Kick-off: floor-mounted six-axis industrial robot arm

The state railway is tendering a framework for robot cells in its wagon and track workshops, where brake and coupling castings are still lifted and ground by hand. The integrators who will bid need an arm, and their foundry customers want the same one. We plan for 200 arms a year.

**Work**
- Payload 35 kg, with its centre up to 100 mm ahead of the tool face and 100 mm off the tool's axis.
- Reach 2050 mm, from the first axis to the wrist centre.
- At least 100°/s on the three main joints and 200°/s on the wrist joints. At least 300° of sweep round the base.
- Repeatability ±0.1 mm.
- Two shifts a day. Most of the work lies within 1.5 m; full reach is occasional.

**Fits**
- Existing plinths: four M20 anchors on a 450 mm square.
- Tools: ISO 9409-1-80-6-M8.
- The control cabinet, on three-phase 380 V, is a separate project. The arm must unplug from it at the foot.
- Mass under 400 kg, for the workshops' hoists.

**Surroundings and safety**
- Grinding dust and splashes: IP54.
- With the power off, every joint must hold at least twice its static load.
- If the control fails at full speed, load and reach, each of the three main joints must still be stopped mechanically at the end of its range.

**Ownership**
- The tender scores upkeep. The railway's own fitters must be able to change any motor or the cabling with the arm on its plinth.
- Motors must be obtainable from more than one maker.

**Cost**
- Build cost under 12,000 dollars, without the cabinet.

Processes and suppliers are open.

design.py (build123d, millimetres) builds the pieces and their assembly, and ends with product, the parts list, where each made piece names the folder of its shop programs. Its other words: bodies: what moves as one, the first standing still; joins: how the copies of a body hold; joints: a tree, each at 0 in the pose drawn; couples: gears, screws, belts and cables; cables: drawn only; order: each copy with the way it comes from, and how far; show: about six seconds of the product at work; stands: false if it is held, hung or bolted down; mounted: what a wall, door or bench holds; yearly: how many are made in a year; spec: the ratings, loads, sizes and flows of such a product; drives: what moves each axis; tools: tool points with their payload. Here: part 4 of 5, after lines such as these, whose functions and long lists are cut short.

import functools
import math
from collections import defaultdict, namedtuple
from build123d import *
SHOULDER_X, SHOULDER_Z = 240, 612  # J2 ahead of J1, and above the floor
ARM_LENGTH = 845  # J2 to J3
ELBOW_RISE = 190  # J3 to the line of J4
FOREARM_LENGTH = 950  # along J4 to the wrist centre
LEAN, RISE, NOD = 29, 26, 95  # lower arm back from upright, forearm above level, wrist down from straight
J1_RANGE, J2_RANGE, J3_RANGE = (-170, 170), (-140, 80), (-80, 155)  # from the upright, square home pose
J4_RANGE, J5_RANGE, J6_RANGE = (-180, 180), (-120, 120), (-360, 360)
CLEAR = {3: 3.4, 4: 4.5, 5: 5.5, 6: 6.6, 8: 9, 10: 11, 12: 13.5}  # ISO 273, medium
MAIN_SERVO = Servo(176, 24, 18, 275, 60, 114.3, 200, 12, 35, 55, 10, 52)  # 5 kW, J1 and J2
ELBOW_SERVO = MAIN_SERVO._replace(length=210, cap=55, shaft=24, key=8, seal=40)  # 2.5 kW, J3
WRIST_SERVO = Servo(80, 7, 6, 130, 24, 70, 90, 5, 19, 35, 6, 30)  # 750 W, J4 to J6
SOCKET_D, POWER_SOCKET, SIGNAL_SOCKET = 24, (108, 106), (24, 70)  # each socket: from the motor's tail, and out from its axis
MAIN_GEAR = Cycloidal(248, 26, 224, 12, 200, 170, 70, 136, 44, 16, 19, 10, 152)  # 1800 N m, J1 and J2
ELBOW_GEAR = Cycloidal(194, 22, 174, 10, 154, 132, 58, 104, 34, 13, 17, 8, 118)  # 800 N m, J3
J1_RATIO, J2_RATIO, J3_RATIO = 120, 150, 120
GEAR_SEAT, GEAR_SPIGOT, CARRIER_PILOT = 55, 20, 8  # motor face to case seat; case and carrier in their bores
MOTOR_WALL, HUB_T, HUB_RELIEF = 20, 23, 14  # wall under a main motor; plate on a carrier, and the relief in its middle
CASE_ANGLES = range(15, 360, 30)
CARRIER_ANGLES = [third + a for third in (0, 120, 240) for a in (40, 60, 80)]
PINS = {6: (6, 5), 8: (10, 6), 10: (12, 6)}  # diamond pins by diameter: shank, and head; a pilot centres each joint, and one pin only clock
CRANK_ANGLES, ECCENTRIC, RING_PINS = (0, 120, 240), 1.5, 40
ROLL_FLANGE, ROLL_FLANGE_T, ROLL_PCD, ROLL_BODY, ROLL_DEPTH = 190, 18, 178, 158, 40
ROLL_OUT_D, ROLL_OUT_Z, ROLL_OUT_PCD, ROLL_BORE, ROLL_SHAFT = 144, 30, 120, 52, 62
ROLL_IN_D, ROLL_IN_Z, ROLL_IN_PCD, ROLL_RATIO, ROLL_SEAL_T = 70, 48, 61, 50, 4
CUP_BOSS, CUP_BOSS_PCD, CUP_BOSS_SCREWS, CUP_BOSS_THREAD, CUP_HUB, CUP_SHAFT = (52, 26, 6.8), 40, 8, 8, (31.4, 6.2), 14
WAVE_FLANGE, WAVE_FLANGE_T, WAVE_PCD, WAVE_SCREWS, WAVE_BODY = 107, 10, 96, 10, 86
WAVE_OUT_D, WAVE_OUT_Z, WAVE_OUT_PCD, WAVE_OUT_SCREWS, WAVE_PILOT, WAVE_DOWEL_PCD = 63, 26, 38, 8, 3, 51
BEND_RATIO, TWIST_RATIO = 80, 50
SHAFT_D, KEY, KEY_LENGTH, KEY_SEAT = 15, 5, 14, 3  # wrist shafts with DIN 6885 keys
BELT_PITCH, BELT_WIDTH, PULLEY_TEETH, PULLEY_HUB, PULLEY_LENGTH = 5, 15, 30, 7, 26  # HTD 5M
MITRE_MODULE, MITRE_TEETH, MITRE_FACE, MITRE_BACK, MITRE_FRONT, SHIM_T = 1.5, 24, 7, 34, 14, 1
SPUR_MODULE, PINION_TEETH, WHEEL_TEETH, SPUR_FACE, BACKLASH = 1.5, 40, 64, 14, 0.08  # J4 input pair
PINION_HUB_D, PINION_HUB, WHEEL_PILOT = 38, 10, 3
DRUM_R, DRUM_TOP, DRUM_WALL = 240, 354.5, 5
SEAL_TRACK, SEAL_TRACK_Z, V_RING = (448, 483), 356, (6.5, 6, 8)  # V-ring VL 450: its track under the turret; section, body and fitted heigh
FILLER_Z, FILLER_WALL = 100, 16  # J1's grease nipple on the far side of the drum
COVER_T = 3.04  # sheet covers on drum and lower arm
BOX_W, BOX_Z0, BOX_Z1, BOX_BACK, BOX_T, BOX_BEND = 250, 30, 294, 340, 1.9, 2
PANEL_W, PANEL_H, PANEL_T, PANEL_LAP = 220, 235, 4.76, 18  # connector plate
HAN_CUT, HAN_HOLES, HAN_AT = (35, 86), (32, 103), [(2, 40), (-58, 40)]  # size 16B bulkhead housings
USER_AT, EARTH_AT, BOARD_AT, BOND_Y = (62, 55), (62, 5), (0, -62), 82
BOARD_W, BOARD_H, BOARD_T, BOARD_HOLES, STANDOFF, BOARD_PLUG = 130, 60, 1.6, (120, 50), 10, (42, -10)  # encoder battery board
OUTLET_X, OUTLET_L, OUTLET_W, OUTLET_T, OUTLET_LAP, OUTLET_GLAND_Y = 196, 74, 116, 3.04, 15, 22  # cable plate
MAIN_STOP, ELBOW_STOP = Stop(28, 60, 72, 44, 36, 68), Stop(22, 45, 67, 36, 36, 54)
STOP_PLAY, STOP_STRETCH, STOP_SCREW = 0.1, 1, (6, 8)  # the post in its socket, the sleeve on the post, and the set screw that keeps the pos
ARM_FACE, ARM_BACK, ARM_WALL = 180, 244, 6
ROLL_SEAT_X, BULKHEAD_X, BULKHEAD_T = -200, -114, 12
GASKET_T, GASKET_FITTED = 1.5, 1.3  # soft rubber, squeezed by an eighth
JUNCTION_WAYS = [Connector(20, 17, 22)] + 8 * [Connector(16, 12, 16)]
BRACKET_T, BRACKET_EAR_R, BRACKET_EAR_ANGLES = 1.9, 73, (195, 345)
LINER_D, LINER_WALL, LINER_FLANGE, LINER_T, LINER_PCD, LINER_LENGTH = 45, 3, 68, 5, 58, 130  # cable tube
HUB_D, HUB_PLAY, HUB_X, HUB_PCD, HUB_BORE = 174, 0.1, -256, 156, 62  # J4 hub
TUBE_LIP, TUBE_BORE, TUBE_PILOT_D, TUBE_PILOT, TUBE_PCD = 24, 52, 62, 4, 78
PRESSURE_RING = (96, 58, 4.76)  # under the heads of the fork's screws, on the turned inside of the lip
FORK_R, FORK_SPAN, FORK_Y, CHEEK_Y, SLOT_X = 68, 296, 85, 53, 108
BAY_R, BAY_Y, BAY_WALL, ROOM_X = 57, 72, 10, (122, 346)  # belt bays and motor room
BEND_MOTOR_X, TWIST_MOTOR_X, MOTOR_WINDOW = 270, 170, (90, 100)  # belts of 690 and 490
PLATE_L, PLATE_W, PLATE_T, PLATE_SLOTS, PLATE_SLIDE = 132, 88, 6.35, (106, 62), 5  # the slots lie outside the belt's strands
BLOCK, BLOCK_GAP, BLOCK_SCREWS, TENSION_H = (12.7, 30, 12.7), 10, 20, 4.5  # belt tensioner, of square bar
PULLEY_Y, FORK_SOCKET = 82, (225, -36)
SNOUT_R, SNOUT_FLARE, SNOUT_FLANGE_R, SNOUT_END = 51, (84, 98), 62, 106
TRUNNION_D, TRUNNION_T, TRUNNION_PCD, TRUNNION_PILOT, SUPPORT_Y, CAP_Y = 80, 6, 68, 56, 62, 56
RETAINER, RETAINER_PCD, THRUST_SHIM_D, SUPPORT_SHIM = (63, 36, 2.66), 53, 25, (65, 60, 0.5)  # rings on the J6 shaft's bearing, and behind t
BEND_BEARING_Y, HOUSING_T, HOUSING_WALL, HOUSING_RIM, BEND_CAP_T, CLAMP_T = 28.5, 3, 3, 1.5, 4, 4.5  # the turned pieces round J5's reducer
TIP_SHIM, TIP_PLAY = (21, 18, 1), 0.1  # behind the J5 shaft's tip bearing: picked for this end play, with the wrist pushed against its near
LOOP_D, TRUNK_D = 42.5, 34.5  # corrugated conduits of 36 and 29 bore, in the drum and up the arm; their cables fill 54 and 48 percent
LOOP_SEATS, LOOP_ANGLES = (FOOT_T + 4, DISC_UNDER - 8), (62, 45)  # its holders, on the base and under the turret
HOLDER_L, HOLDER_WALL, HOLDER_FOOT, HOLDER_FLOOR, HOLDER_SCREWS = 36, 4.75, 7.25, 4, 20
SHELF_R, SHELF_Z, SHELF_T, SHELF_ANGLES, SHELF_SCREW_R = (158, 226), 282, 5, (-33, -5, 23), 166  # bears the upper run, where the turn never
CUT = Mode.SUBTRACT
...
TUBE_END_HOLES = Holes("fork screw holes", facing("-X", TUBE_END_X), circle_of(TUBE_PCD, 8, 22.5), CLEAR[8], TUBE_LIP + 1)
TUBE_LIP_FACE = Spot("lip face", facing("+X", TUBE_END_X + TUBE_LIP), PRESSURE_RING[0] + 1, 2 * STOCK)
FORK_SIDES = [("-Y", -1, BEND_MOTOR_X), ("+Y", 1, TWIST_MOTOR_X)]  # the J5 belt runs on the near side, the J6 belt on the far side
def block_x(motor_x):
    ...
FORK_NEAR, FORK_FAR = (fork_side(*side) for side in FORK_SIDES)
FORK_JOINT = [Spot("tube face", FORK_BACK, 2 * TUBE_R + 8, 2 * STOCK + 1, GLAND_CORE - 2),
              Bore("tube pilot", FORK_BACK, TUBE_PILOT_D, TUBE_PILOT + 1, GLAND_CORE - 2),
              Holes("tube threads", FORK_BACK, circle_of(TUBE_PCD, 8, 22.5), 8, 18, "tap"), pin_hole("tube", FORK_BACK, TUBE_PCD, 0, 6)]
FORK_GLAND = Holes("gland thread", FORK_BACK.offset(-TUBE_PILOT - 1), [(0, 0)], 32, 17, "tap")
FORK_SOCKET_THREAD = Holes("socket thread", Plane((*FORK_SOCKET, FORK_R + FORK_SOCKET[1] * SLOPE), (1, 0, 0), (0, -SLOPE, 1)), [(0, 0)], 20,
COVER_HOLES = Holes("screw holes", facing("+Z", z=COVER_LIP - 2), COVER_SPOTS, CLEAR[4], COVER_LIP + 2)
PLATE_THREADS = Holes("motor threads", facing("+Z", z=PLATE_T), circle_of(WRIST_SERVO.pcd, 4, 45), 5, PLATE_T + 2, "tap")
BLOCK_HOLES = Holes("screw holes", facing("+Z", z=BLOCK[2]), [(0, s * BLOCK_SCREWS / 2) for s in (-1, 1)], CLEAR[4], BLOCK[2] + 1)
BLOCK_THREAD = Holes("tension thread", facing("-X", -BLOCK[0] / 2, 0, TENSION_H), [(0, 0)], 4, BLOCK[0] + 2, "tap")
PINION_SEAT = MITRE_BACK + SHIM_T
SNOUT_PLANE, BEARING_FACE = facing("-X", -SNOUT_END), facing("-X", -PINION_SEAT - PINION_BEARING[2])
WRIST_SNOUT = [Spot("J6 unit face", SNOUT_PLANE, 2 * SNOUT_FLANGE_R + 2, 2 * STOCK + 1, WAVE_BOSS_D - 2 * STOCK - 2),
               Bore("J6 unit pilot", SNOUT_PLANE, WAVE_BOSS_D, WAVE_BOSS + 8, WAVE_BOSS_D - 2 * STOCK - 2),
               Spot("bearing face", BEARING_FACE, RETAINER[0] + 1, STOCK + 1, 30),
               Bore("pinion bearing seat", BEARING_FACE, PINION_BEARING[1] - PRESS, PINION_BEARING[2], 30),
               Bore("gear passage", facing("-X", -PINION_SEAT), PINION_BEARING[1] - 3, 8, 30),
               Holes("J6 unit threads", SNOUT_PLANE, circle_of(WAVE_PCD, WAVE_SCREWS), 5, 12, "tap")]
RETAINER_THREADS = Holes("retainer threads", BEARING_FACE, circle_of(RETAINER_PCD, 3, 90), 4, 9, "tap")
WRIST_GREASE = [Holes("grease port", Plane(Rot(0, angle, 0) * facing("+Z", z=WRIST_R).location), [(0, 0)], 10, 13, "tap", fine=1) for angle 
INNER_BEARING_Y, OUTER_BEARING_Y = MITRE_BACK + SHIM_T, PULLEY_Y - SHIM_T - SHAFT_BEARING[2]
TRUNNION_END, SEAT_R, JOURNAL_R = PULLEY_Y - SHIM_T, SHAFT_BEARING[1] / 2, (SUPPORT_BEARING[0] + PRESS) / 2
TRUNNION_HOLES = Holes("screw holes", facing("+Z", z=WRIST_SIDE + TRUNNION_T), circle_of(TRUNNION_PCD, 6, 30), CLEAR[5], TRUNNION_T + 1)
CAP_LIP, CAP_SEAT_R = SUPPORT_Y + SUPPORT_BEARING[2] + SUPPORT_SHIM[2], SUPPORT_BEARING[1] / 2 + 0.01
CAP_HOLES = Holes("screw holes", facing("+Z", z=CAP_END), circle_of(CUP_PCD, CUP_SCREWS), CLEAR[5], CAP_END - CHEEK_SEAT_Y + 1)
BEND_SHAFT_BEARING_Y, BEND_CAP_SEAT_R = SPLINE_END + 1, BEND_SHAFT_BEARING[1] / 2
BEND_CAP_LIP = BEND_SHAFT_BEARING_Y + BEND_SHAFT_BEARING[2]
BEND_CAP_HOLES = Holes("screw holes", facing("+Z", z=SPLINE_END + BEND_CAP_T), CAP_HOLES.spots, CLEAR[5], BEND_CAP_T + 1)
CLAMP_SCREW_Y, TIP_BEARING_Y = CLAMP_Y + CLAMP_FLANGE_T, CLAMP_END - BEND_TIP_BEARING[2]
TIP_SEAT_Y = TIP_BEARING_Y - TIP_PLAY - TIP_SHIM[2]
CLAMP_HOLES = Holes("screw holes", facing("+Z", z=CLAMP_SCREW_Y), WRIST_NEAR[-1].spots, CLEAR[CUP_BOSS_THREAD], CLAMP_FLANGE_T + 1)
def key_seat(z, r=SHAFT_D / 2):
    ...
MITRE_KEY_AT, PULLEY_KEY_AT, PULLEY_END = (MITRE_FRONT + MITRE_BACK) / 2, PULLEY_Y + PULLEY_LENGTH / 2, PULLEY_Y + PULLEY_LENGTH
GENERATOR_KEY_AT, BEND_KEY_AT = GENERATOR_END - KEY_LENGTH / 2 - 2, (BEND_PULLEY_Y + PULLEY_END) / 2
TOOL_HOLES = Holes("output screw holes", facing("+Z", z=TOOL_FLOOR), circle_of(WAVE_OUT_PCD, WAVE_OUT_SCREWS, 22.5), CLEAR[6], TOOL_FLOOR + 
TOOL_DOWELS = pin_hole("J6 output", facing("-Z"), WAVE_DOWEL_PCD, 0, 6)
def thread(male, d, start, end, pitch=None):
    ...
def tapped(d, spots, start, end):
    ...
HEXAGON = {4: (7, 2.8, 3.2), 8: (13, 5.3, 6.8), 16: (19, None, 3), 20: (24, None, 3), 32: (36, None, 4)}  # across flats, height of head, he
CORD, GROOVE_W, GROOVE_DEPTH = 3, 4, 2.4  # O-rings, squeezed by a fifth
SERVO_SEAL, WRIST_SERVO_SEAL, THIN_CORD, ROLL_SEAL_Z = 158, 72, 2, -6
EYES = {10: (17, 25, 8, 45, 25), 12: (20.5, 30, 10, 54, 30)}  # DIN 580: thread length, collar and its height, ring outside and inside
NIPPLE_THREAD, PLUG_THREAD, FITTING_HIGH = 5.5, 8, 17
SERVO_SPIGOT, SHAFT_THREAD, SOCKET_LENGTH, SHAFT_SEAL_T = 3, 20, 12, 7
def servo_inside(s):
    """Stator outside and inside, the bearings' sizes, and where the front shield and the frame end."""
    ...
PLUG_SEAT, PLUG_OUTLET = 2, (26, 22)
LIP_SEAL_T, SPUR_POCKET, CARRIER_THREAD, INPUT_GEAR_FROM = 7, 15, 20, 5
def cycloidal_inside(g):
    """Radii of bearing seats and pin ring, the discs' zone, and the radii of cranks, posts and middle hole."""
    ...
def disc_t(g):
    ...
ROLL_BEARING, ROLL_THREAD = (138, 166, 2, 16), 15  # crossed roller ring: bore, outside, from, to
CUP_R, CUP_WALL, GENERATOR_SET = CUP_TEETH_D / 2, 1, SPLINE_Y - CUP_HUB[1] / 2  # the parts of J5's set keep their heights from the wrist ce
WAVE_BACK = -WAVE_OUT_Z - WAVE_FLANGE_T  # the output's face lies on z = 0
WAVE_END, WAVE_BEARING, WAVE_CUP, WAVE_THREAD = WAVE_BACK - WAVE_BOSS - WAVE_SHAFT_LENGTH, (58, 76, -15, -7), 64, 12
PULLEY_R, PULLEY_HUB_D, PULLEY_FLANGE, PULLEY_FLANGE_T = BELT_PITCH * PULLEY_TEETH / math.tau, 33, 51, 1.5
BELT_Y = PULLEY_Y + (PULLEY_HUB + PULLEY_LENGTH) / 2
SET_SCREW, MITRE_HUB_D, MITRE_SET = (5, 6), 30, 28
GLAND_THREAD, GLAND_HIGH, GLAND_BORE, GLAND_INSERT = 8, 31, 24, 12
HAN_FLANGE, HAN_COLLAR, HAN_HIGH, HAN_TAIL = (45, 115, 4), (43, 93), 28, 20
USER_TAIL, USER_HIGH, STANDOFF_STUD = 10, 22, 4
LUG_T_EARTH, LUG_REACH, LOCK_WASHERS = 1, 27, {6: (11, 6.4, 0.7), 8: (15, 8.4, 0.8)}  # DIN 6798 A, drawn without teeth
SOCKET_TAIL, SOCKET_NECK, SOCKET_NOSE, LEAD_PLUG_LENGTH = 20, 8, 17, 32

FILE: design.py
def make_ring_terminal(d):
    with BuildPart() as lug:  # crimped
        extrude(wrapped([(0, 0, 0.75 * d + 1.5), (16, 0, 2.5)], Plane.XY), LUG_T_EARTH, (0, 0, 1))
        sleeve(5.6, 0, 14, LUG_REACH, facing("+X", z=3))
        sleeve(d + 0.4, 0, 0, LUG_T_EARTH, mode=CUT)
    return lug.part


def make_conduit_holder(d):
    wide, high = d + 2 * HOLDER_WALL, HOLDER_FOOT + d + HOLDER_WALL
    with BuildPart() as holder:  # the conduit along y; its hinged lid is drawn shut, with holes for the driver
        with BuildSketch(Plane.XZ):
            add(outline([(-wide / 2, 0), (wide / 2, 0), (wide / 2, high, wide / 3), (-wide / 2, high, wide / 3)], Plane.XY))
            with Locations((0, HOLDER_FOOT + d / 2)):
                Circle(d / 2 + 0.1, mode=CUT)
        extrude(amount=HOLDER_L / 2, both=True)
        pierce(Plane.XY.offset(high), HOLDER_SPOTS, 10.5, high - HOLDER_FLOOR)
        pierce(Plane.XY.offset(high), HOLDER_SPOTS, CLEAR[5], high)
    return holder.part


# ================================================================ where each copy sits, in the order of assembly
WORLD = Location()
ARM = Pos(-SHOULDER_X, 0, SHOULDER_Z) * Rot(0, LEAN, 0)
ELBOW = Pos((ARM * Pos(0, 0, ARM_LENGTH)).position) * Rot(0, RISE, 0)
FOREARM = ELBOW * Pos(0, 0, ELBOW_RISE)
FORK = FOREARM * Pos(-FOREARM_LENGTH, 0, 0)
WRIST = FORK * Rot(0, -NOD, 0)
OVER = Rot(180, 0, 0)

PLACES, BODIES, SCREWS, PRESSED = defaultdict(list), defaultdict(list, base=[]), {}, []


def copy(piece, body, place):
    PLACES[piece].append(place)
    BODIES[body].append(f"{piece}-{len(PLACES[piece])}")
    return BODIES[body][-1]


def way_of(place, sign=1):
    return [round(c, 6) for c in sign * Plane(place).z_dir]


def step(copies, place, travel):
    """Puts copies in along the z axis of a place: from above it, or from below if the travel is negative."""
    return {"put": copies, "from": way_of(place, math.copysign(1, travel)), "travel": abs(travel)}


def first(piece, body, place):
    return {"put": [copy(piece, body, place)]}


def fit(piece, body, places, travel):
    places = places if isinstance(places, list) else [places]
    return step([copy(piece, body, place) for place in places], places[0], travel)


def group(name, steps, place, travel):
    return [{"group": name, "steps": steps}, step(["@" + name], place, travel)]


def on(frame, holes, lift=0):
    """Places on the face that the holes start from."""
    return [frame * spot for spot in spots_of(holes, lift)]


def behind(frame, holes, grip):
    """Places on the far face of through holes."""
    return [spot * OVER for spot in on(frame, holes, -grip)]


def screw(d, length, body, places, kind="Screw", travel=None):
    SCREWS[f"{kind} M{d}x{length}"] = (kind, d, length)
    return fit(f"{kind} M{d}x{length}", body, places, travel or length + 2)


def from_the_side(straight, way, distance):
    """A straight step whose copy is first brought in sideways."""
    return {"put": straight["put"], "path": [[round(c, 3) for c in move] for move in (Vector(straight["from"]) * straight["travel"], way.normalized() * distance)]}


def eye_bolts(d, body, holes, travel):
    return fit(f"Eye bolt M{d}", body, [p * Rot(0, 0, math.degrees(math.atan2(p.position.Y, p.position.X)) + 90) for p in on(WORLD, holes)], travel)


def servo(size, s, joint, body, place, clock=0):
    """The copies of one motor; its key is turned by clock."""
    i, rotor = servo_inside(s), f"{joint} rotor"
    return [copy(f"{size} servo housing", body, place), copy(f"{size} servo stator", body, place), copy(f"{size} servo rotor", rotor, place * Rot(0, 0, clock)),
            *(copy(f"{size} servo bearing", body, place * Pos(0, 0, z)) for z in (i.front, i.tail + 3)),
            copy(f"{size} servo brake", body, place), copy(f"{size} servo encoder", body, place), copy(f"{size} servo seal", body, place * Pos(0, 0, SERVO_SPIGOT) * OVER)]


def cycloidal(size, g, plane, case_frame, case_body, carrier_frame, carrier_body):
    """The steps that screw a reducer's case to its seat."""
    i, seat = cycloidal_inside(g), plane[0].offset(GEAR_SEAT).location
    case, carrier = case_frame * seat, carrier_frame * plane[1].offset(GEAR_SEAT).location
    unit = [copy(f"{size} reducer case", case_body, case), copy(f"{size} reducer carrier", carrier_body, carrier),
            *(copy(f"{size} reducer bearing", case_body, case * Pos(0, 0, z)) for z in (i.low - g.bearing, i.high)),
            copy(f"{size} reducer seal", case_body, case * Pos(0, 0, i.end - LIP_SEAL_T)),
            *(copy(f"{size} reducer disc", carrier_body, carrier * Pos(0, 0, z)) for z in [i.low + 1]),
            *(copy(f"{size} reducer counter disc", carrier_body, carrier * Pos(0, 0, z)) for z in [i.low + 2 + disc_t(g)]),
            *(copy(f"{size} reducer crank", carrier_body, carrier * Pos(u, v)) for u, v in circle_of(2 * g.crank_r, CRANK_ANGLES)),
            copy(f"{size} reducer O-ring", case_body, case * Pos(0, 0, GROOVE_DEPTH / 2))]
    heads = [case * Pos(u, v, g.flange_t) for u, v in circle_of(g.pcd, CASE_ANGLES)]
    return [step(unit, case, 130), screw(g.screw, 5 * round((g.flange_t + 18) / 5), case_body, heads)]


def carrier_screws(g, frame, hub, grease, body, inlet="Grease nipple"):
    ports = on(frame, grease)
    return [screw(g.screw, 40, body, behind(frame, hub[-1], HUB_T)), fit(inlet, body, ports[0], 15), fit("Grease plug", body, ports[1], 15)]


def main_motor(joint, size, s, g, body, place, screw_length):
    gear = place * Pos(0, 0, GEAR_SEAT)
    unit = servo(size, s, joint, body, place) + [copy(f"{size} servo O-ring", body, place * Pos(0, 0, -GROOVE_DEPTH / 2))]
    steps = [{"put": unit}, fit(f"{size} reducer input gear", f"{joint} rotor", gear, 60), screw(8, 10 * round((g.out_z + 10) / 10), f"{joint} rotor", gear * Pos(0, 0, g.out_z - 4))]
    heads = [place * Pos(u, v, -s.flange) * OVER for u, v in circle_of(s.pcd, 4, 45)]
    return [*group(f"{joint} motor", steps, place, -400), screw(s.screw, screw_length, body, heads, travel=400)]


def motor_plugs(s, place, turns):
    """Places of the power plug and the encoder plug; at a turn of 0 the cable leaves toward the flange."""
    return [place * Plane((out + PLUG_SEAT, 0, from_tail - s.length), (0, 0, 1), (1, 0, 0)).location * Rot(0, 0, turn)
            for (from_tail, out), turn in zip((POWER_SOCKET, SIGNAL_SOCKET), turns)]


def stop_posts(name, stop, body, frame, *seats):
    floors = [frame * socket.plane.offset(-stop.socket).location for socket, _ in seats]
    heads = [frame * side.plane.offset(STOP_SCREW[1] + 3 - side.depth - STOP_PLAY / 2).location for _, side in seats]
    return [fit(f"{name} post", body, floors, stop.socket + 5), *(screw(*STOP_SCREW, body, head, "Set screw", 60) for head in heads),
            fit(f"{name} sleeve", body, [floor * Pos(0, 0, stop.socket + stop.out - stop.cushion) for floor in floors], stop.cushion + 5)]


def clocking_pin(host, body, frame, hole):
    (u, v), = hole.spots
    pin = fit(f"Diamond pin {hole.d}", body, on(frame, hole)[0] * Rot(0, 0, math.degrees(math.atan2(v, u))), hole.depth + 5)
    PRESSED.append([pin["put"][0], f"{host}-1", "press"])
    return pin


def conduit_holders(piece, body, frame, seats, travel, onward=None):
    holders = fit(piece, body, [frame * holes.plane.location for holes in seats], travel)
    return [from_the_side(holders, onward, onward.length) if onward else holders,
            screw(5, 10, body, [p for holes in seats for p in on(frame, holes, HOLDER_FLOOR)], "Button screw", 60)]


def earth_point(body, place):
    return [fit("Lock washer M6", body, place * Pos(0, 0, -LOCK_WASHERS[6][2]), 15), fit("Ring terminal M6", body, place, 15), screw(6, 12, body, place * Pos(0, 0, LUG_T_EARTH))]


def keyed(piece, body, place, bore, height, travel):
    """Slides a hub over its key and sets its screw."""
    return [fit(piece, body, place, travel), screw(*SET_SCREW, body, place * facing("+Y", 0, bore / 2 + SET_SCREW[1], height).location, "Set screw", 60)]


def shaft_key(body, shaft, z, r=SHAFT_D / 2):
    return fit("Parallel key", body, shaft * key_seat(z, r).plane.location, 10)


def ball_bearing(name, inner_body, outer_body, place, travel):
    inner, outer = copy(f"{name} inner ring", inner_body, place), copy(f"{name} outer ring", outer_body, place)
    return step([inner, outer], place, travel)


def sheet_lid(name, body, face, spots):
    cover = face * Pos(0, 0, GASKET_FITTED)
    return [fit(f"{name} gasket", body, face, 20), fit(f"{name} cover", body, cover, 20), screw(5, 12, body, [cover * Pos(u, v, COVER_T) for u, v in spots], "Button screw")]


def junction_ways(piece, lift, travel):
    """The steps that put one kind of piece at every way of the junction."""
    return [fit(piece.format(c), "elbow", [BRACKET * Pos(u, v, lift) for (u, v), way in zip(JUNCTION_SPOTS, JUNCTION_WAYS) if way == c], travel) for c in dict.fromkeys(JUNCTION_WAYS)]


def belt_drive(joint, way, side, motor_x, features):
    """A wrist motor on its sliding plate. The belt goes on while the plate is slid forward; then it is tightened, and the plate locked."""
    bay, s = FORK * facing(way, y=side * BAY_Y).location, WRIST_SERVO
    plate, lug, clock = bay * Pos(motor_x, 0), bay * Pos(block_x(motor_x), 0), 90
    motor = plate * Rot(0, 0, -90)  # J5's plugs lie below, J6's above
    steps = [{"put": servo("Wrist", s, joint, "forearm", motor, clock + 90)}, fit("Motor plate", "forearm", plate, 45),
             screw(5, 12, "forearm", behind(plate, PLATE_THREADS, PLATE_T + s.flange)),
             *keyed("Motor pulley", f"{joint} rotor", plate * Pos(0, 0, PULLEY_Y - BAY_Y) * Rot(0, 0, clock), s.shaft, PULLEY_HUB / 2, 35)]
    bolt = lug * facing("-X", BLOCK[0] / 2 + BLOCK_GAP - TENSION_LENGTH, 0, TENSION_H).location
    tensioner = [first("Tension bolt", "forearm", bolt), fit("Locknut M4", "forearm", lug * BLOCK_THREAD.plane.location, -35), step([copy("Tension block", "forearm", lug)], bolt, -35)]
    return [*group(f"{joint} motor", steps, plate, 150), *group(f"{joint} tensioner", tensioner, lug, 30), screw(4, 20, "forearm", on(lug, BLOCK_HOLES)),
            {"put": [copy(f"{joint} belt", "forearm", FORK * facing(way, y=side * BELT_Y).location)], "in_place": "wound"},
            fit("Washer M5", "forearm", on(FORK, features[5], PLATE_T), 20), screw(5, 16, "forearm", on(FORK, features[5], PLATE_T + 1))]


def side_cover(way, side):
    rim = FORK * facing(way, y=side * FORK_Y).location
    cover = rim * Pos(0, 0, GASKET_FITTED)
    return [fit("Cover gasket", "forearm", rim, 40), fit("Side cover", "forearm", cover, 40), screw(4, 12, "forearm", on(cover, COVER_HOLES))]


TENSION_LENGTH, MITRE_CLOCK = 30, 180 / MITRE_TEETH
J1_MOTOR, J2_MOTOR, J3_MOTOR = J1_PLANE.location, J2_PLANE.location * Rot(0, 0, 90), ELBOW * J3_PLANE.location * Rot(0, 0, 90)
J1_PLUGS, J2_PLUGS, J3_PLUGS = motor_plugs(MAIN_SERVO, J1_MOTOR, (0, 50)), motor_plugs(MAIN_SERVO, J2_MOTOR, (35, 35)), motor_plugs(ELBOW_SERVO, J3_MOTOR, (60, 60))
ROLL_UNIT, ROLL_MOTOR = ELBOW * ROLL_SEAT.location, ELBOW * flipped(ROLL_MOTOR_PLANE).location * Rot(0, 0, -90)
ROLL_GEAR = ROLL_UNIT * Pos(0, 0, WHEEL_PILOT - ROLL_IN_Z - SPUR_FACE)
PINION_CLOCK = 180 / PINION_TEETH
ROLL_PINION = ROLL_MOTOR * Pos(0, 0, BULKHEAD_X - ROLL_SEAT_X - ROLL_IN_Z + WHEEL_PILOT + 0.5 - PINION_LENGTH) * Rot(0, 0, PINION_CLOCK)
LINER, HUB = ELBOW * flipped(BULKHEAD, LINER_T).location, FOREARM * facing("-X", ROLL_OUT_X).location
TWIST_UNIT = WRIST * facing("-X", WAVE_BACK - SNOUT_END).location
BEND_AXIS, CROSS_AXIS, TWIST_AXIS = FORK * facing("-Y").location, FORK * facing("+Y").location, WRIST * facing("-X").location
CROSS_SHAFT, TRUNNION = CROSS_AXIS * Rot(0, 0, -90), WRIST * facing("+Y").location
BEND_SHAFT, BEND_OUTPUT = BEND_AXIS * Rot(0, 0, -90), WRIST * facing("-Y").location
TWIST_CLOCK = MITRE_CLOCK - NOD % (2 * MITRE_CLOCK)  # a tooth of one mitre gear faces a gap of the other
J6_SHAFT = TWIST_AXIS * Rot(0, 0, TWIST_CLOCK)
LID = ELBOW * LID_PLANE.offset(GASKET_FITTED).location
BRACKET, ARM_HOLDER_Y = ELBOW * JUNCTION_PLANE.location, ARM_BACK + HOLDER_FOOT + TRUNK_D / 2
BOX, OUTLET, INLET = BOX_PLANE.location, OUTLET_PLANE.location, ELBOW * ELBOW_INLET.plane.location
TRUNK_OUTLET, MOTOR_OUTLET = (OUTLET * Pos(0, s * OUTLET_GLAND_Y, OUTLET_T) for s in (1, -1))
RETAINER_PLACE, PRESSURE_PLACE = WRIST * BEARING_FACE.location, FOREARM * TUBE_LIP_FACE.plane.location
WRIST_GLANDS = [BRACKET * Pos(0, 0, BRACKET_T), FORK * FORK_GLAND.plane.location]
PANEL_FACE, BATTERY_LID = BOX * PANEL_TOP.location, BOX * Pos(*BOARD_AT, PANEL_T + GASKET_FITTED)
BOARD = BATTERY_LID * Pos(0, 0, -STANDOFF) * OVER
HAN_PLACES, EARTH_SEAT = [PANEL_FACE * Pos(*at) for at in HAN_AT], BOX * Pos(*EARTH_AT) * OVER
EARTH = EARTH_SEAT * Pos(0, 0, LOCK_WASHERS[8][2]) * Rot(0, 0, 180)
BASE_EARTH = BASE_BOND.plane.offset(LOCK_WASHERS[6][2]).location * Rot(0, 0, 90)
FILLER = behind(WORLD, BASE_FILLER, FILLER_WALL)[0]

# Cap screws are class 12.9. Screws and plugs go in with thread-locking sealant (not at the earth points), and the shaft bearings with retaining compound.
# Liquid gasket seals each carrier's face round its screws, the faces of J5's circular spline, the cable tube's flange, the cable plate, the connector plate,
# and the box's seams and roof; it has no piece
# The harness is made and tested on a bench, with the cable plate, its gland and both conduit fittings on it. Its lower end goes down through the opening
# under that plate; through the service window the loop is laid round the pedestal and shut into both holders, and later renewed, with the robot standing.
# Its upper leads go one by one through the elbow's thread with only their crimped inserts and cable nuts on, and get their sockets' shells inside.
# The holders and split glands open round the leads; the harness has no steps of its own
ORDER = [
    first("Base", "base", WORLD),
    eye_bolts(10, "base", BASE_EYES, DRUM_TOP),
    *conduit_holders("Loop clamp", "base", WORLD, [BASE_HOLDER], 60, Vector(*polar(-15, LOOP_ANGLES[0]), DRUM_TOP)),
    *(from_the_side(fit(piece, "base", place, 15), Vector(0, 0, 1), DRUM_TOP) for piece, place in (("Line grommet", BASE_LINE_HOLE.plane.location), ("Line fitting", FILLER))),
    fit("Loop shelf", "base", BASE_SHELF.plane.location, 90), screw(5, 12, "base", on(WORLD, BASE_SHELF, SHELF_T), "Button screw"),
    fit("V-ring", "base", Pos(0, 0, SEAL_TRACK_Z - V_RING[2]), 20), fit("Blanking plug", "base", on(WORLD, BASE_FIXTURE), 15),
    fit("Grease nipple", "base", on(WORLD, BASE_FILLER), 15), *earth_point("base", BASE_EARTH),
    # J1: the case goes under the turret, the carrier on the base
    clocking_pin("Base", "base", WORLD, BASE_HUB[-2]),
    *group("turret", [first("Turret", "turret", WORLD), *cycloidal("Main", MAIN_GEAR, (J1_PLANE, J1_PLANE), WORLD, "turret", WORLD, "base"),
                      *conduit_holders("Loop clamp", "turret", WORLD, [TURRET_HOLDER], 40),
                      *(fit("Grease plug", "turret", on(WORLD, outlet[1]), 15) for outlet in (TURRET_J1_GREASE, TURRET_J2_GREASE))], WORLD, 150),
    *carrier_screws(MAIN_GEAR, WORLD, BASE_HUB, BASE_GREASE, "base", "Line fitting"),
    # J2
    *cycloidal("Main", MAIN_GEAR, (J2_PLANE, ARM_J2), WORLD, "turret", ARM, "arm"),
    *stop_posts("Stop", MAIN_STOP, "turret", WORLD, *TURRET_STOPS),
    *group("lower arm", [first("Lower arm", "arm", ARM), *(clocking_pin("Lower arm", "arm", ARM, hub[-2]) for hub in ARM_HUBS)], J2_MOTOR, 120),
    *carrier_screws(MAIN_GEAR, ARM, ARM_HUBS[0], ARM_GREASE[0], "arm"),
    # J3
    *group("elbow", [first("Elbow housing", "elbow", ELBOW), *cycloidal("Elbow", ELBOW_GEAR, (J3_PLANE, ARM_J3), ELBOW, "elbow", ARM, "arm"),
                     *stop_posts("Elbow", ELBOW_STOP, "elbow", ELBOW, *ELBOW_STOPS), fit("Grease plug", "elbow", on(ELBOW, ELBOW_GREASE[1]), 15),
                     fit("Taper plug", "elbow", on(ELBOW, ELBOW_BULKHEAD_HOLES, -1), 15),
                     fit("Relief valve", "elbow", on(ELBOW, ELBOW_DRAIN), 15), fit("Grease nipple", "elbow", on(ELBOW, ELBOW_NIPPLE), 15)], J3_MOTOR, -120),
    *carrier_screws(ELBOW_GEAR, ARM, ARM_HUBS[1], ARM_GREASE[1], "arm"),
    *(put for joint, holes in zip(("J2", "J3"), ARM_COVER_THREADS) for put in sheet_lid(joint, "arm", ARM * holes.plane.location, holes.spots)),
    # main motors, each with its input gear
    *main_motor("J1", "Main", MAIN_SERVO, MAIN_GEAR, "turret", J1_MOTOR, 35), fit("Motor plug", "turret", J1_PLUGS, 12),
    *main_motor("J2", "Main", MAIN_SERVO, MAIN_GEAR, "turret", J2_MOTOR, 35), fit("Motor plug", "turret", J2_PLUGS, 12),
    *main_motor("J3", "Elbow", ELBOW_SERVO, ELBOW_GEAR, "elbow", J3_MOTOR, 40), fit("Motor plug", "elbow", J3_PLUGS, 12),
    # J4
    *group("J4 unit", [{"put": [copy("J4 reducer housing", "elbow", ROLL_UNIT), copy("J4 reducer output", "forearm", ROLL_UNIT),
                                copy("J4 reducer rollers", "elbow", ROLL_UNIT), copy("J4 reducer input", "J4 input", ROLL_UNIT),
                                copy("J4 reducer O-ring", "elbow", ROLL_UNIT * Pos(0, 0, ROLL_SEAL_Z))]},
                       fit("J4 lip seal", "J4 input", ROLL_UNIT * Pos(0, 0, -ROLL_IN_Z), -10),
                       fit("J4 gear", "J4 input", ROLL_GEAR, -20), screw(4, 20, "J4 input", behind(ROLL_GEAR, WHEEL_HOLES, SPUR_FACE - WHEEL_PILOT))], ROLL_UNIT, 110),
    screw(6, 30, "elbow", on(ELBOW, ELBOW_FRONT[-1], ROLL_FLANGE_T)),
    fit("Cable tube", "elbow", LINER, -350), screw(4, 16, "elbow", on(LINER, LINER_HOLES)),
    *group("J4 motor", [{"put": servo("Wrist", WRIST_SERVO, "J4", "elbow", ROLL_MOTOR, PINION_CLOCK) + [copy("Wrist servo O-ring", "elbow", ROLL_MOTOR * Pos(0, 0, -0.4 * THIN_CORD))]},
                        *keyed("J4 pinion", "J4 rotor", ROLL_PINION, WRIST_SERVO.shaft, PINION_HUB / 2, 30)], ROLL_MOTOR, -260),
    screw(5, 16, "elbow", on(ELBOW, ELBOW_REAR[5], WRIST_SERVO.flange)),
    *group("J4 hub", [first("J4 hub", "forearm", HUB), *(clocking_pin("J4 hub", "forearm", HUB, holes) for holes in HUB_DOWELS)], HUB, 40),
    screw(8, 30, "forearm", on(HUB, HUB_HOLES, -HUB_HOLES.sink[1])),
    # forearm and wrist, built on a bench
    *group("forearm", [
        first("Wrist fork", "forearm", FORK), clocking_pin("Wrist fork", "forearm", FORK, FORK_JOINT[-1]), fit("Wrist gland", "forearm", WRIST_GLANDS[1], 15),
        step([copy("Forearm tube", "forearm", FOREARM)], HUB, -40), fit("Pressure ring", "forearm", PRESSURE_PLACE, 340),
        screw(8, 45, "forearm", behind(FOREARM, TUBE_END_HOLES, TUBE_LIP + PRESSURE_RING[2])),
        *group("wrist body", [first("Wrist body", "wrist", WRIST), ball_bearing("Bearing 61811", "wrist", "forearm", BEND_AXIS * Pos(0, 0, BEND_BEARING_Y), 30),
                              *(fit("Taper plug", "wrist", on(WRIST, port, -1), 15) for port in WRIST_GREASE)], HUB, 140),
        # J5's reducer is built up from the near side
        fit("J5 housing", "forearm", BEND_AXIS, 65), fit("J5 reducer output", "wrist", BEND_OUTPUT, 55), fit("Clamp ring", "wrist", BEND_OUTPUT, 55),
        screw(CUP_BOSS_THREAD, 25, "wrist", on(BEND_OUTPUT, CLAMP_HOLES)), fit("J5 reducer housing", "forearm", BEND_AXIS, 30),
        fit("Tip shim", "wrist", BEND_OUTPUT * Pos(0, 0, TIP_SEAT_Y), 45),
        *group("J5 shaft", [first("J5 shaft", "J5 input", BEND_SHAFT), shaft_key("J5 input", BEND_SHAFT, GENERATOR_KEY_AT, CUP_SHAFT / 2),
                            *keyed("J5 reducer input", "J5 input", BEND_SHAFT, CUP_SHAFT, GENERATOR_SET, -35),
                            ball_bearing("Bearing 6801", "J5 input", "wrist", BEND_SHAFT * Pos(0, 0, TIP_BEARING_Y), -10),
                            ball_bearing("Bearing 6902", "J5 input", "forearm", BEND_SHAFT * Pos(0, 0, BEND_SHAFT_BEARING_Y), 35)], BEND_AXIS, 45),
        fit("J5 cap", "forearm", BEND_AXIS, 40), screw(5, 30, "forearm", on(BEND_AXIS, BEND_CAP_HOLES)),
        # the J6 shaft is pressed into the open snout by its bearing's outer ring; the reducer's keyed shaft plugs into it afterwards
        *group("J6 shaft", [first("J6 shaft", "J6 input", J6_SHAFT),
                            ball_bearing("Bearing 6004", "J6 input", "wrist", J6_SHAFT * Pos(0, 0, PINION_SEAT), -40),
                            fit("Thrust shim", "J6 input", J6_SHAFT * Pos(0, 0, MITRE_BACK), -30), shaft_key("J6 input", J6_SHAFT, MITRE_KEY_AT),
                            *keyed("Mitre gear", "J6 input", J6_SHAFT, SHAFT_D, MITRE_SET, -30)], TWIST_UNIT, 110),
        fit("Bearing retainer", "wrist", RETAINER_PLACE, 70), screw(4, 10, "wrist", on(WRIST, RETAINER_THREADS, RETAINER[2])),
        step([copy("J6 reducer housing", "wrist", TWIST_UNIT), copy("J6 reducer output", "flange", TWIST_UNIT),
              copy("J6 reducer rollers", "wrist", TWIST_UNIT), copy("J6 reducer input", "J6 input", TWIST_UNIT * Rot(0, 0, TWIST_CLOCK))], TWIST_UNIT, 45),
        screw(5, 20, "wrist", on(WRIST, WRIST_SNOUT[-1], WAVE_FLANGE_T)),
        *group("tool flange", [first("Tool flange", "flange", TWIST_UNIT), clocking_pin("Tool flange", "flange", TWIST_UNIT, TOOL_DOWELS)], TWIST_UNIT, 20),
        screw(6, 16, "flange", on(TWIST_UNIT, TOOL_HOLES, -TOOL_HOLES.sink[1])),
        *group("cross shaft", [first("Trunnion", "wrist", TRUNNION),
                               ball_bearing("Bearing 6002", "cross shaft", "wrist", CROSS_SHAFT * Pos(0, 0, INNER_BEARING_Y), -20),
                               fit("Cross shaft", "cross shaft", CROSS_SHAFT, 80),
                               ball_bearing("Bearing 6002", "cross shaft", "wrist", CROSS_SHAFT * Pos(0, 0, OUTER_BEARING_Y), 45),
                               fit("Shim", "cross shaft", CROSS_SHAFT * Pos(0, 0, MITRE_BACK), -30), shaft_key("cross shaft", CROSS_SHAFT, MITRE_KEY_AT),
                               *keyed("Mitre gear", "cross shaft", CROSS_SHAFT, SHAFT_D, MITRE_SET, -30)], CROSS_AXIS, 90),
        screw(5, 16, "wrist", on(TRUNNION, TRUNNION_HOLES)),
        ball_bearing("Bearing 61810", "wrist", "forearm", CROSS_AXIS * Pos(0, 0, SUPPORT_Y), 55),
        fit("Support shim", "forearm", CROSS_AXIS * Pos(0, 0, CAP_LIP - SUPPORT_SHIM[2]), 45), fit("Support cap", "forearm", CROSS_AXIS, 60), screw(5, 20, "forearm", on(CROSS_AXIS, CAP_HOLES)),
        fit("Shim", "cross shaft", CROSS_SHAFT * Pos(0, 0, TRUNNION_END), 35), shaft_key("cross shaft", CROSS_SHAFT, PULLEY_KEY_AT),
        *keyed("Wrist pulley", "cross shaft", CROSS_SHAFT * Pos(0, 0, PULLEY_Y), SHAFT_D, PULLEY_HUB / 2, 35),
        fit("Shim", "J5 input", BEND_SHAFT * Pos(0, 0, BEND_CAP_LIP), 30), fit("Shim", "J5 input", BEND_SHAFT * Pos(0, 0, BEND_CAP_LIP + SHIM_T), 30), shaft_key("J5 input", BEND_SHAFT, BEND_KEY_AT),
        *keyed("Hubless pulley", "J5 input", BEND_SHAFT * Pos(0, 0, PULLEY_Y), SHAFT_D, BELT_Y - PULLEY_Y, 35),
        *belt_drive("J5", *FORK_SIDES[0], FORK_NEAR), *belt_drive("J6", *FORK_SIDES[1], FORK_FAR),
        fit("User socket", "forearm", on(FORK, FORK_SOCKET_THREAD), 20),
        *side_cover("-Y", -1), *side_cover("+Y", 1)], HUB, 40),
    *(from_the_side(screw(8, 35, "forearm", place, travel=55), place.position - (HUB * Pos(0, 0, ROLL_OUT_X - TUBE_SCREW_X)).position, 120)
      for place in behind(FOREARM, TUBE_ROOT_HOLES, HUB_X - TUBE_SCREW_X)),
    # harness, covers and fittings
    *group("junction", [first("Junction bracket", "elbow", BRACKET), *junction_ways("Lead socket M{0.nose}", 0, -25), *junction_ways("Locknut M{0.neck}", BRACKET_T, 20),
                        fit("Wrist gland", "elbow", WRIST_GLANDS[0], 15), fit("Locknut M32", "elbow", BRACKET * OVER, 15)], BRACKET, 90),
    screw(5, 10, "elbow", on(ELBOW, ELBOW_EARS[-1], BRACKET_T), "Button screw"), *junction_ways("Lead plug M{0.nose}", SOCKET_NECK, 15),
    fit("Elbow gasket", "elbow", ELBOW * LID_PLANE.location, 20),
    *group("elbow cover", [first("Elbow cover", "elbow", LID), fit("Split gland M32", "elbow", on(LID, LID_GLAND_THREAD), 15)], LID, 40),
    screw(5, 16, "elbow", on(LID, LID_HOLES)),
    fit("Conduit fitting", "elbow", INLET, 15), *conduit_holders("Trunk clamp", "arm", ARM, ARM_HOLDERS, 30),
    *group("cable plate", [first("Cable plate", "turret", OUTLET), fit("Conduit fitting", "turret", TRUNK_OUTLET, 15), fit("Cable gland M32", "turret", MOTOR_OUTLET, 15),
                           fit("Locknut M32", "turret", [place * Pos(0, 0, -OUTLET_T) * OVER for place in (TRUNK_OUTLET, MOTOR_OUTLET)], 15)], OUTLET, 30),
    screw(5, 10, "turret", on(WORLD, TURRET_OUTLET[1], OUTLET_T), "Button screw"),
    eye_bolts(12, "turret", TURRET_EYES, 30),
    *sheet_lid("Service", "base", SERVICE_PLANE.location, SERVICE_SPOTS),
    *group("connector box", [first("Connector box", "base", BOX), fit("Clinch nut", "base", [BOX * Pos(u, v, -BOX_T) * OVER for u, v in PANEL_SPOTS], 10)], BOX, 40),
    *(screw(5, 10, "base", on(WORLD, holes, BOX_T), "Button screw") for holes in BASE_BOX),
    *stop_posts("Stop", MAIN_STOP, "base", WORLD, BASE_POST),
    *group("connector plate", [first("Connector plate", "base", BOX), fit("Power connector", "base", HAN_PLACES[0], 30), fit("Encoder connector", "base", HAN_PLACES[1], 30),
                               screw(4, 8, "base", on(BOX, HAN_THREADS, HAN_FLANGE[2])),
                               fit("User socket", "base", PANEL_FACE * Pos(*USER_AT), 20), fit("Locknut M20", "base", BOX * Pos(*USER_AT) * OVER, 15),
                               fit("Lock washer M8", "base", EARTH_SEAT, 15), fit("Ring terminal M8", "base", EARTH, 15),
                               fit("Earth bolt", "base", EARTH * Pos(0, 0, LUG_T_EARTH), 25), fit("Earth nut", "base", PANEL_FACE * Pos(*EARTH_AT), 25)], BOX, 45),
    screw(4, 10, "base", [PANEL_FACE * Pos(u, v) for u, v in PANEL_SPOTS], "Button screw"),
    fit("Battery gasket", "base", PANEL_FACE * Pos(*BOARD_AT), 20),
    *group("battery lid", [first("Battery lid", "base", BATTERY_LID), fit("Stand-off", "base", behind(BATTERY_LID, BOARD_THREADS, PANEL_T), 10), fit("Battery board", "base", BOARD, 20),
                           screw(3, 6, "base", [BOARD * Pos(u, v, BOARD_T) for u, v in corners_of(*BOARD_HOLES)])], BATTERY_LID, 45),
    screw(4, 10, "base", [BATTERY_LID * Pos(u, v, PANEL_T) for u, v in HATCH_SPOTS], "Button screw"),
]


# ================================================================ pieces
WHITE, BLUE, BLACK = "#f1f1ee paint", "#2a64b4 paint", "#2b2b2d paint"


def made(material, finish, **more):
    return {"material": material, "finish": finish, **more}


def bought(name, material, finish, grams, threads=None, **more):
    return {"bought": name, "material": material, "finish": finish, "grams": grams, **({"threads": threads} if threads else {}), **more}


def entry(d, length, pitch=None):
    return [thread(True, d, (0, 0, 0), (0, 0, -length), pitch)]


def servo_pieces(size, s, name, grams):
    big = s.frame > WRIST_SERVO.frame
    sockets = [thread(True, SOCKET_D, (out, 0, z - s.length), (out + SOCKET_LENGTH, 0, z - s.length), 1) for z, out in (POWER_SOCKET, SIGNAL_SOCKET)]
    parts = [("housing", "aluminium", BLACK, sockets if big else None), ("stator", "electrical steel and copper", "copper", None),
             ("rotor", "steel", "bright steel", tapped(8, [(0, 0)], s.shaft_length, s.shaft_length - SHAFT_THREAD) if big else None),
             ("bearing", "bearing steel", "ground steel", None), ("brake", "steel", "blackened steel", None), ("encoder", "PBT", "green plastic", None),
             ("O-ring", "rubber NBR", "black rubber", None), ("seal", "rubber FKM", "black rubber", None)]
    return {f"{size} servo {part}": bought(name, material, finish, g, threads) for (part, material, finish, threads), g in zip(parts, grams)}


def cycloidal_pieces(size, g, name, grams):
    parts = [("case", "alloy steel", "grey steel", None), ("bearing", "bearing steel", "ground steel", None),
             ("carrier", "alloy steel", "bright steel", tapped(g.screw, circle_of(g.out_pcd, CARRIER_ANGLES), g.out_z, g.out_z - CARRIER_THREAD)),
             ("disc", "bearing steel", "ground steel", None), ("counter disc", "bearing steel", "ground steel", None), ("crank", "alloy steel", "blackened steel", None),
             ("input gear", "alloy steel", "blackened steel", None), ("seal", "rubber FKM", "black rubber", None), ("O-ring", "rubber NBR", "black rubber", None)]
    return {f"{size} reducer {part}": bought(name, material, finish, grams, threads) for (part, material, finish, threads), grams in zip(parts, grams)}


def wave_pieces(joint, name, grams, output_threads, input_threads=None, finish="grey steel"):
    parts = [("housing", finish, None), ("output", "bright steel", output_threads), ("input", "bright steel", input_threads), ("rollers", "ground steel", None)]
    return {f"{joint} reducer {part}": bought(name, "alloy steel", look, g, threads) for (part, look, threads), g in zip(parts, grams)}


def set_thread(bore, hub, z):
    return [thread(False, SET_SCREW[0], (0, bore / 2, z), (0, hub / 2, z))]


def locknut(d, grams):
    return bought(f"locknut M{d} x 1.5", "brass", "nickel", grams, [thread(False, d, (0, 0, 0), (0, 0, HEXAGON[d][2]))])


# The iron castings are stress-relieved, the A356 castings heat-treated to T6, and 42CrMo4 is bought quenched and tempered; none has a step for it
MADE = {
    "Base": made("ductile iron", WHITE), "Turret": made("ductile iron", WHITE), "Lower arm": made("ductile iron", WHITE),
    "Elbow housing": made("aluminium A356", WHITE), "Elbow cover": made("aluminium A356", WHITE), "Forearm tube": made("aluminium A356", WHITE),
    "Wrist fork": made("aluminium A356", WHITE), "Wrist body": made("aluminium A356", WHITE), "Side cover": made("aluminium A356", BLUE),
    "Connector box": made("steel DC01", WHITE), "Connector plate": made("mild steel S235", "zinc steel"), "Loop shelf": made("acetal (POM)", "white plastic"),
    "Motor plate": made("mild steel S235", "zinc steel"), "Cable plate": made("aluminium 5052-H32", BLACK), "Battery board": made("FR4", "green"),
    "Elbow gasket": made("rubber NBR", "black rubber"), "Cover gasket": made("rubber NBR", "black rubber"),
    "Stop sleeve": made("TPU", "#ece8da plastic"), "Battery gasket": made("rubber NBR", "black rubber"),
    "Battery lid": made("mild steel S235", "zinc steel"), "Junction bracket": made("steel DC01", "zinc steel"),
    "Pressure ring": made("steel C45", "blackened steel"), "Bearing retainer": made("steel C45", "blackened steel"),
    "Tension block": made("aluminium 6061-T6", "aluminium"), "Cable tube": made("steel C45", "blackened steel"),
    "J4 pinion": made("alloy steel 42CrMo4", "bright steel"), "J4 gear": made("alloy steel 42CrMo4", "bright steel"), "J4 hub": made("aluminium 6061-T6", "aluminium"),
    "Trunnion": made("steel C45", "blackened steel"), "Support cap": made("aluminium 6061-T6", "aluminium"), "Cross shaft": made("alloy steel 42CrMo4", "bright steel"),
    "J6 shaft": made("alloy steel 42CrMo4", "bright steel"), "Tool flange": made("alloy steel 42CrMo4", "blackened steel"),
    "Stop post": made("structural steel S355", "blackened steel"), "Elbow post": made("structural steel S355", "blackened steel"), "Elbow sleeve": made("TPU", "#ece8da plastic"),
    "J5 housing": made("aluminium 6061-T6", "aluminium"), "J5 cap": made("aluminium 6061-T6", "aluminium"), "J5 shaft": made("alloy steel 42CrMo4", "bright steel"),
    "Clamp ring": made("steel C45", "blackened steel"),
    **{f"{name} cover": made("aluminium 5052-H32", WHITE) for name in ("Service", "J2", "J3")}, **{f"{name} gasket": made("rubber NBR", "black rubber") for name in ("Service", "J2", "J3")},
}

WAVE_THREADS = tapped(6, circle_of(WAVE_OUT_PCD, WAVE_OUT_SCREWS, 22.5), 0, -WAVE_THREAD)
ROLL_NAME = f"strain wave reducer, size 45 with a {ROLL_BORE} mm hollow shaft, {ROLL_RATIO} to 1, 176 N m, tilting moment 1130 N m"
BOUGHT = {
    **servo_pieces("Main", MAIN_SERVO, "AC servo motor 5 kW, 400 V, 15.9 N m, 3000 rpm, 24 V brake of 37 N m, absolute encoder, PTC thermal protector, oil seal", (5600, 7800, 5200, 420, 1700, 150, 4, 14)),
    **servo_pieces("Elbow", ELBOW_SERVO, "AC servo motor 2.5 kW, 400 V, 8 N m, 3000 rpm, 24 V brake of 18 N m, absolute encoder, PTC thermal protector, oil seal", (4700, 4600, 3000, 420, 1300, 150, 4, 10)),
    **servo_pieces("Wrist", WRIST_SERVO, "AC servo motor 750 W, 400 V, 2.4 N m, 3000 rpm, 24 V brake of 4 N m, absolute encoder, PTC thermal protector, oil seal", (800, 1000, 750, 45, 200, 25, 1, 5)),
    **cycloidal_pieces("Main", MAIN_GEAR, f"two-stage cycloidal reducer, 1800 N m, {J1_RATIO} to 1 on J1 and {J2_RATIO} to 1 on J2", (6400, 750, 6700, 1950, 1950, 620, 520, 25, 6)),
    **cycloidal_pieces("Elbow", ELBOW_GEAR, f"two-stage cycloidal reducer, {J3_RATIO} to 1, 800 N m", (3800, 350, 3400, 750, 750, 330, 320, 14, 4)),
    **wave_pieces("J4", ROLL_NAME, (4500, 3000, 1750, 750),
                  tapped(8, circle_of(ROLL_OUT_PCD, 12), ROLL_OUT_Z, ROLL_OUT_Z - ROLL_THREAD), tapped(4, WHEEL_HOLES.spots, -ROLL_IN_Z, ROLL_THREAD - ROLL_IN_Z)),
    "J4 reducer O-ring": bought(ROLL_NAME, "rubber NBR", "black rubber", 4),
    "J4 lip seal": bought(f"rotary shaft seal {LINER_D} x {ROLL_BORE} x {ROLL_SEAL_T}, narrow, FKM, for grease", "rubber FKM", "black rubber", 3),
    **{f"J5 reducer {part}": bought(f"strain wave reducer, cup component set 32, {BEND_RATIO} to 1, 118 N m rated, 304 N m peak", "alloy steel", look, grams, threads)
       for part, look, grams, threads in (("housing", "grey steel", 445, None), ("output", "bright steel", 178, None), ("input", "bright steel", 267, set_thread(CUP_SHAFT, CUP_HUB[0], GENERATOR_SET)))},
    **wave_pieces("J6", f"strain wave reducer, high-torque shaft unit 25, {TWIST_RATIO} to 1, 51 N m rated, 127 N m peak", (900, 375, 270, 110), WAVE_THREADS, finish="#d8d8d6 paint"),
    **{f"Bearing {n} {ring} ring": {"bought": f"BEARING {n}"} for n in (6002, 6004, 6801, 6902) for ring in ("inner", "outer")},  # sealed (2RS): they keep the grease in
    **{f"Bearing 61810 {ring} ring": bought("sealed thin section bearing 50 x 65 x 7, radial, 6.1 kN", "bearing steel", "ground steel", 26) for ring in ("inner", "outer")},
    **{f"Bearing 61811 {ring} ring": bought("sealed thin section bearing 55 x 72 x 9, radial, 9 kN", "bearing steel", "ground steel", 42) for ring in ("inner", "outer")},
    "Wrist pulley": bought("timing pulley HTD 5M, 30 teeth, 15 mm belt, bore 15, keyway", "aluminium 6061", "aluminium", 85, set_thread(SHAFT_D, PULLEY_HUB_D, PULLEY_HUB / 2)),
    "Hubless pulley": bought("timing pulley HTD 5M, 30 teeth, 15 mm belt, no hub, bore 15, keyway", "aluminium 6061", "aluminium", 72, set_thread(SHAFT_D, PULLEY_HUB_D, BELT_Y - PULLEY_Y)),
    "Motor pulley": bought("timing pulley HTD 5M, 30 teeth, 15 mm belt, no flanges, bore 19, keyway", "aluminium 6061", "aluminium", 68, set_thread(WRIST_SERVO.shaft, PULLEY_HUB_D, PULLEY_HUB / 2)),
    **{f"{joint} belt": bought(f"timing belt round-tooth 5 mm, 15 wide, endless, {2 * x + BELT_PITCH * PULLEY_TEETH} long", "rubber", "black rubber", grams, flexible=True)
       for joint, x, grams in (("J5", BEND_MOTOR_X, 35), ("J6", TWIST_MOTOR_X, 25))},
    "Mitre gear": bought("mitre gear, module 1.5, 24 teeth, bore 15, keyway, hardened", "case-hardened steel", "blackened steel", 84, set_thread(SHAFT_D, MITRE_HUB_D, MITRE_SET)),
    "Shim": bought("shim ring 15 x 20 x 1, steel", "steel", "bright steel", 1),
    "Thrust shim": bought(f"shim ring 15 x {THRUST_SHIM_D} x 1, steel", "steel", "bright steel", 2.5),
    "Support shim": bought("shim ring {1} x {0} x {2}, steel".format(*SUPPORT_SHIM), "steel", "bright steel", 2),
    "Tip shim": bought("shim ring {1} x {0} x {2}, steel".format(*TIP_SHIM), "steel", "bright steel", 0.7),
    "Parallel key": bought("parallel key DIN6885 A 5 x 5 x 14, steel C45", "steel C45", "bright steel", 2.5),
    **{f"Diamond pin {d}": bought(f"diamond locating pin, hardened, shank {d} p6, relieved head {d} g6 x {high}", "hardened steel", "ground steel", round(0.0055 * d * d * (deep + high), 1))
       for d, (deep, high) in PINS.items()},
    "Eye bolt M12": bought("eye bolt DIN580 M12, 340 kg, steel C15E, zinc-plated", "forged steel C15E", WHITE, 163, entry(12, EYES[12][0])),
    "Eye bolt M10": bought("eye bolt DIN580 M10, 230 kg, steel C15E, zinc-plated", "forged steel C15E", WHITE, 95, entry(10, EYES[10][0])),
    "Grease nipple": bought("cone-head lubricating nipple, straight, M10 x 1", "zinc steel", "zinc steel", 6, entry(10, NIPPLE_THREAD, 1)),
    "Grease plug": bought("screw plug DIN908 M10x1, steel, hexagon socket 5", "mild steel S235", "zinc steel", 7, entry(10, PLUG_THREAD, 1)),
    "Relief valve": bought("grease relief valve M10 x 1, opens at 0.1 bar", "zinc steel", "zinc steel", 10, entry(10, PLUG_THREAD, 1)),
    "Taper plug": bought("taper-thread plug DIN906 M10x1, steel, hexagon socket 5", "mild steel S235", "zinc steel", 3.5, entry(10, PLUG_THREAD, 1)),
    "Line fitting": bought("compression fitting for a 6 mm grease line, straight, M10 x 1", "brass", "brass", 12, entry(10, PLUG_THREAD, 1)),
    "Blanking plug": bought("push-in blanking plug for an 8 mm hole", "rubber NBR", "black rubber", 0.7),
    "Line grommet": bought("push-in sealing grommet for a 6 mm line in an 8 mm hole", "rubber NBR", "black rubber", 0.4),
    "V-ring": bought("V-ring axial lip seal VL 450, stretched from 405 onto 440 to 475 mm", "rubber NBR", "black rubber", 60),
    "Clinch nut": {"bought": "CLINCH M4"},
    "Motor plug": bought("keyed right-angle servo plug, 500 V, 30 A, IP67", "zinc", BLACK, 90, [thread(False, SOCKET_D, (0, 0, 0), (0, 0, SOCKET_LENGTH - PLUG_SEAT), 1)]),
    "Cable gland M32": bought("four-way harness gland, black nylon, M32 x 1.5, for two cables of 10 and two of 7 mm", "PA6", "black plastic", 30, entry(32, GLAND_THREAD)),
    "Conduit fitting": bought("swivel fitting for corrugated conduit of 29 mm bore, M32 x 1.5, IP66", "PA6", "grey plastic", 45, entry(32, GLAND_THREAD)),
    "Split gland M32": bought("split two-way harness gland, black nylon, M32 x 1.5, for cables of 10 and 7 mm with their plugs on", "PA6", "black plastic", 30, entry(32, GLAND_THREAD)),
    "Wrist gland": bought("split five-way harness gland, black nylon, M32 x 1.5, for cables of 6 mm with their plugs on", "PA6", "black plastic", 30, entry(32, GLAND_THREAD)),
    "Locknut M32": locknut(32, 9), "Locknut M20": locknut(20, 5), "Locknut M16": locknut(16, 3),
    "Power connector": bought("heavy-duty connector 16B, bulkhead, modular: 6 poles 40 A, 20 poles 16 A, 17 poles 10 A, 500 V", "aluminium", "grey paint", 290),
    "Encoder connector": bought("heavy-duty connector 16B, bulkhead, 72 poles for encoders and thermistors, 250 V, 10 A", "aluminium", "grey paint", 260),
    "User socket": bought("circular signal socket M20, 12 pins, 30 V, 1.5 A, IP67, with cap", "PA6", "black plastic", 30, entry(20, USER_TAIL)),
    **{name: piece for c, amps, grams in ((JUNCTION_WAYS[0], 20, 30), (JUNCTION_WAYS[1], 8, 14)) for name, piece in (
        (f"Lead socket M{c.nose}", bought(f"keyed circular panel socket M{c.nose}, screened, rear mounting, crimp insert in a separate shell, 630 V, {amps} A", "zinc", "nickel", grams,
                                          [thread(True, c.neck, (0, 0, SOCKET_NECK), (0, 0, 0)), thread(True, c.nose, (0, 0, SOCKET_NOSE), (0, 0, SOCKET_NECK), 1)])),
        (f"Lead plug M{c.nose}", bought(f"keyed circular cable plug M{c.nose}, screened, 630 V, {amps} A", "PA6", "black plastic", grams,
                                        [thread(False, c.nose, (0, 0, 0), (0, 0, SOCKET_NOSE - SOCKET_NECK), 1)])))},
    "Loop clamp": bought("holder with hinged lid for corrugated conduit of 36 mm bore", "PA6", "grey plastic", 45),
    "Trunk clamp": bought("holder with hinged lid for corrugated conduit of 29 mm bore", "PA6", "grey plastic", 35),
    "Stand-off": bought("male-female hexagon standoff M3 x 10 + 4, 5.5 across flats, brass", "brass", "brass", 2, entry(3, STANDOFF_STUD) + tapped(3, [(0, 0)], STANDOFF, STANDOFF - 6)),
    **{f"Ring terminal M{d}": bought(f"crimp ring terminal M{d}, 4-6 mm2", "copper, tinned", "tin", 2.4) for d in (6, 8)},
    **{f"Lock washer M{d}": bought(f"serrated lock washer DIN6798 A, M{d}", "spring steel", "zinc steel", 0.5) for d in LOCK_WASHERS},
    "Earth bolt": {"bought": "ISO4017 M8x16"}, "Earth nut": {"bought": "ISO4032 M8"},
    "Tension bolt": {"bought": f"ISO4017 M4x{TENSION_LENGTH}"}, "Locknut M4": {"bought": "ISO4032 M4"}, "Washer M5": {"bought": "ISO7089 M5"},
    **{name: {"bought": f"{ {'Screw': 'ISO4762', 'Button screw': 'ISO7380', 'Set screw': 'ISO4026'}[kind]} M{d}x{length}",
              "finish": "zinc steel" if kind == "Button screw" else "blackened steel"} for name, (kind, d, length) in SCREWS.items()},
}
JOINS = [["Bearing 61810 inner ring-1", "Trunnion-1", "press"], ["Bearing 61811 inner ring-1", "Wrist body-1", "press"],
         ["Bearing 6004 outer ring-1", "Wrist body-1", "press"], ["Bearing 6004 inner ring-1", "J6 shaft-1", "press"], *PRESSED,
         ["V-ring-1", "Base-1", "press"], ["Line grommet-1", "Base-1", "press"], ["J4 lip seal-1", "J4 reducer input-1", "press"],
         *([f"{name} sleeve-{k + 1}", f"{name} post-{k + 1}", "press"] for name in ("Stop", "Elbow") for k in range(len(PLACES[f"{name} post"]))),
         *([name, "Base-1", "press"] for name in BODIES["base"] if name.startswith("Blanking plug")),
         *([name, "Connector box-1", "press"] for name in BODIES["base"] if name.startswith("Clinch nut"))]


# ================================================================ axes
def hinge(name, carrier, moves, place, limits=None, zero=0):
    joint = {"name": name, "type": "hinge", "on": carrier, "moves": moves, "at": [round(c, 4) for c in place.position], "axis": way_of(place)}
    return {**joint, "range": [limit - zero for limit in limits]} if limits else joint


def spinner(name, carrier, place):
    return hinge(name, carrier, name, place)


JOINTS = [
    hinge("J1", "base", "turret", Pos(0, 0, DECK_Z), J1_RANGE), hinge("J2", "turret", "arm", J2_MOTOR, J2_RANGE, LEAN),
    hinge("J3", "arm", "elbow", J3_MOTOR, J3_RANGE, RISE - LEAN), hinge("J4", "elbow", "forearm", ROLL_UNIT, J4_RANGE),
    hinge("J5", "forearm", "wrist", CROSS_AXIS, J5_RANGE, -NOD), hinge("J6", "wrist", "flange", TWIST_UNIT, J6_RANGE),
    spinner("J1 rotor", "turret", J1_MOTOR), spinner("J2 rotor", "turret", J2_MOTOR), spinner("J3 rotor", "elbow", J3_MOTOR),
    spinner("J4 input", "elbow", ROLL_UNIT), spinner("J4 rotor", "elbow", ROLL_MOTOR),
    spinner("J5 input", "forearm", CROSS_AXIS), spinner("J5 rotor", "forearm", FORK * facing("+Y", BEND_MOTOR_X).location),
    spinner("J6 input", "wrist", TWIST_UNIT), spinner("cross shaft", "wrist", CROSS_AXIS), spinner("J6 rotor", "forearm", FORK * facing("+Y", TWIST_MOTOR_X).location),
]
COUPLES = [
    {"follows": "J1 rotor", "drive": "J1", "ratio": J1_RATIO, "between": ["Main reducer input gear-1", "Main reducer crank-1"], "unit": True},
    {"follows": "J2 rotor", "drive": "J2", "ratio": J2_RATIO, "between": ["Main reducer input gear-2", "Main reducer crank-4"], "unit": True},
    {"follows": "J3 rotor", "drive": "J3", "ratio": -J3_RATIO, "between": ["Elbow reducer input gear-1", "Elbow reducer crank-1"], "unit": True},
    {"follows": "J4 input", "drive": "J4", "ratio": -ROLL_RATIO, "between": ["J4 reducer input-1", "J4 reducer output-1"], "unit": True},
    {"follows": "J4 rotor", "drive": "J4 input", "ratio": -WHEEL_TEETH / PINION_TEETH, "between": ["J4 pinion-1", "J4 gear-1"]},
    {"follows": "J5 input", "drive": "J5", "ratio": -BEND_RATIO, "between": ["J5 reducer input-1", "J5 reducer output-1"], "unit": True},
    {"follows": "J5 rotor", "drive": "J5 input", "between": ["Motor pulley-1", "Hubless pulley-1"], "belt": "J5 belt-1"},
    {"follows": "J6 input", "drive": "J6", "ratio": -TWIST_RATIO, "between": ["J6 reducer input-1", "J6 reducer output-1"], "unit": True},
    {"follows": "cross shaft", "drive": "J6 input", "ratio": -1, "between": ["Mitre gear-2", "Mitre gear-1"]},
    {"follows": "J6 rotor", "drive": "cross shaft", "between": ["Motor pulley-2", "Wrist pulley-1"], "belt": "J6 belt-1"},
]
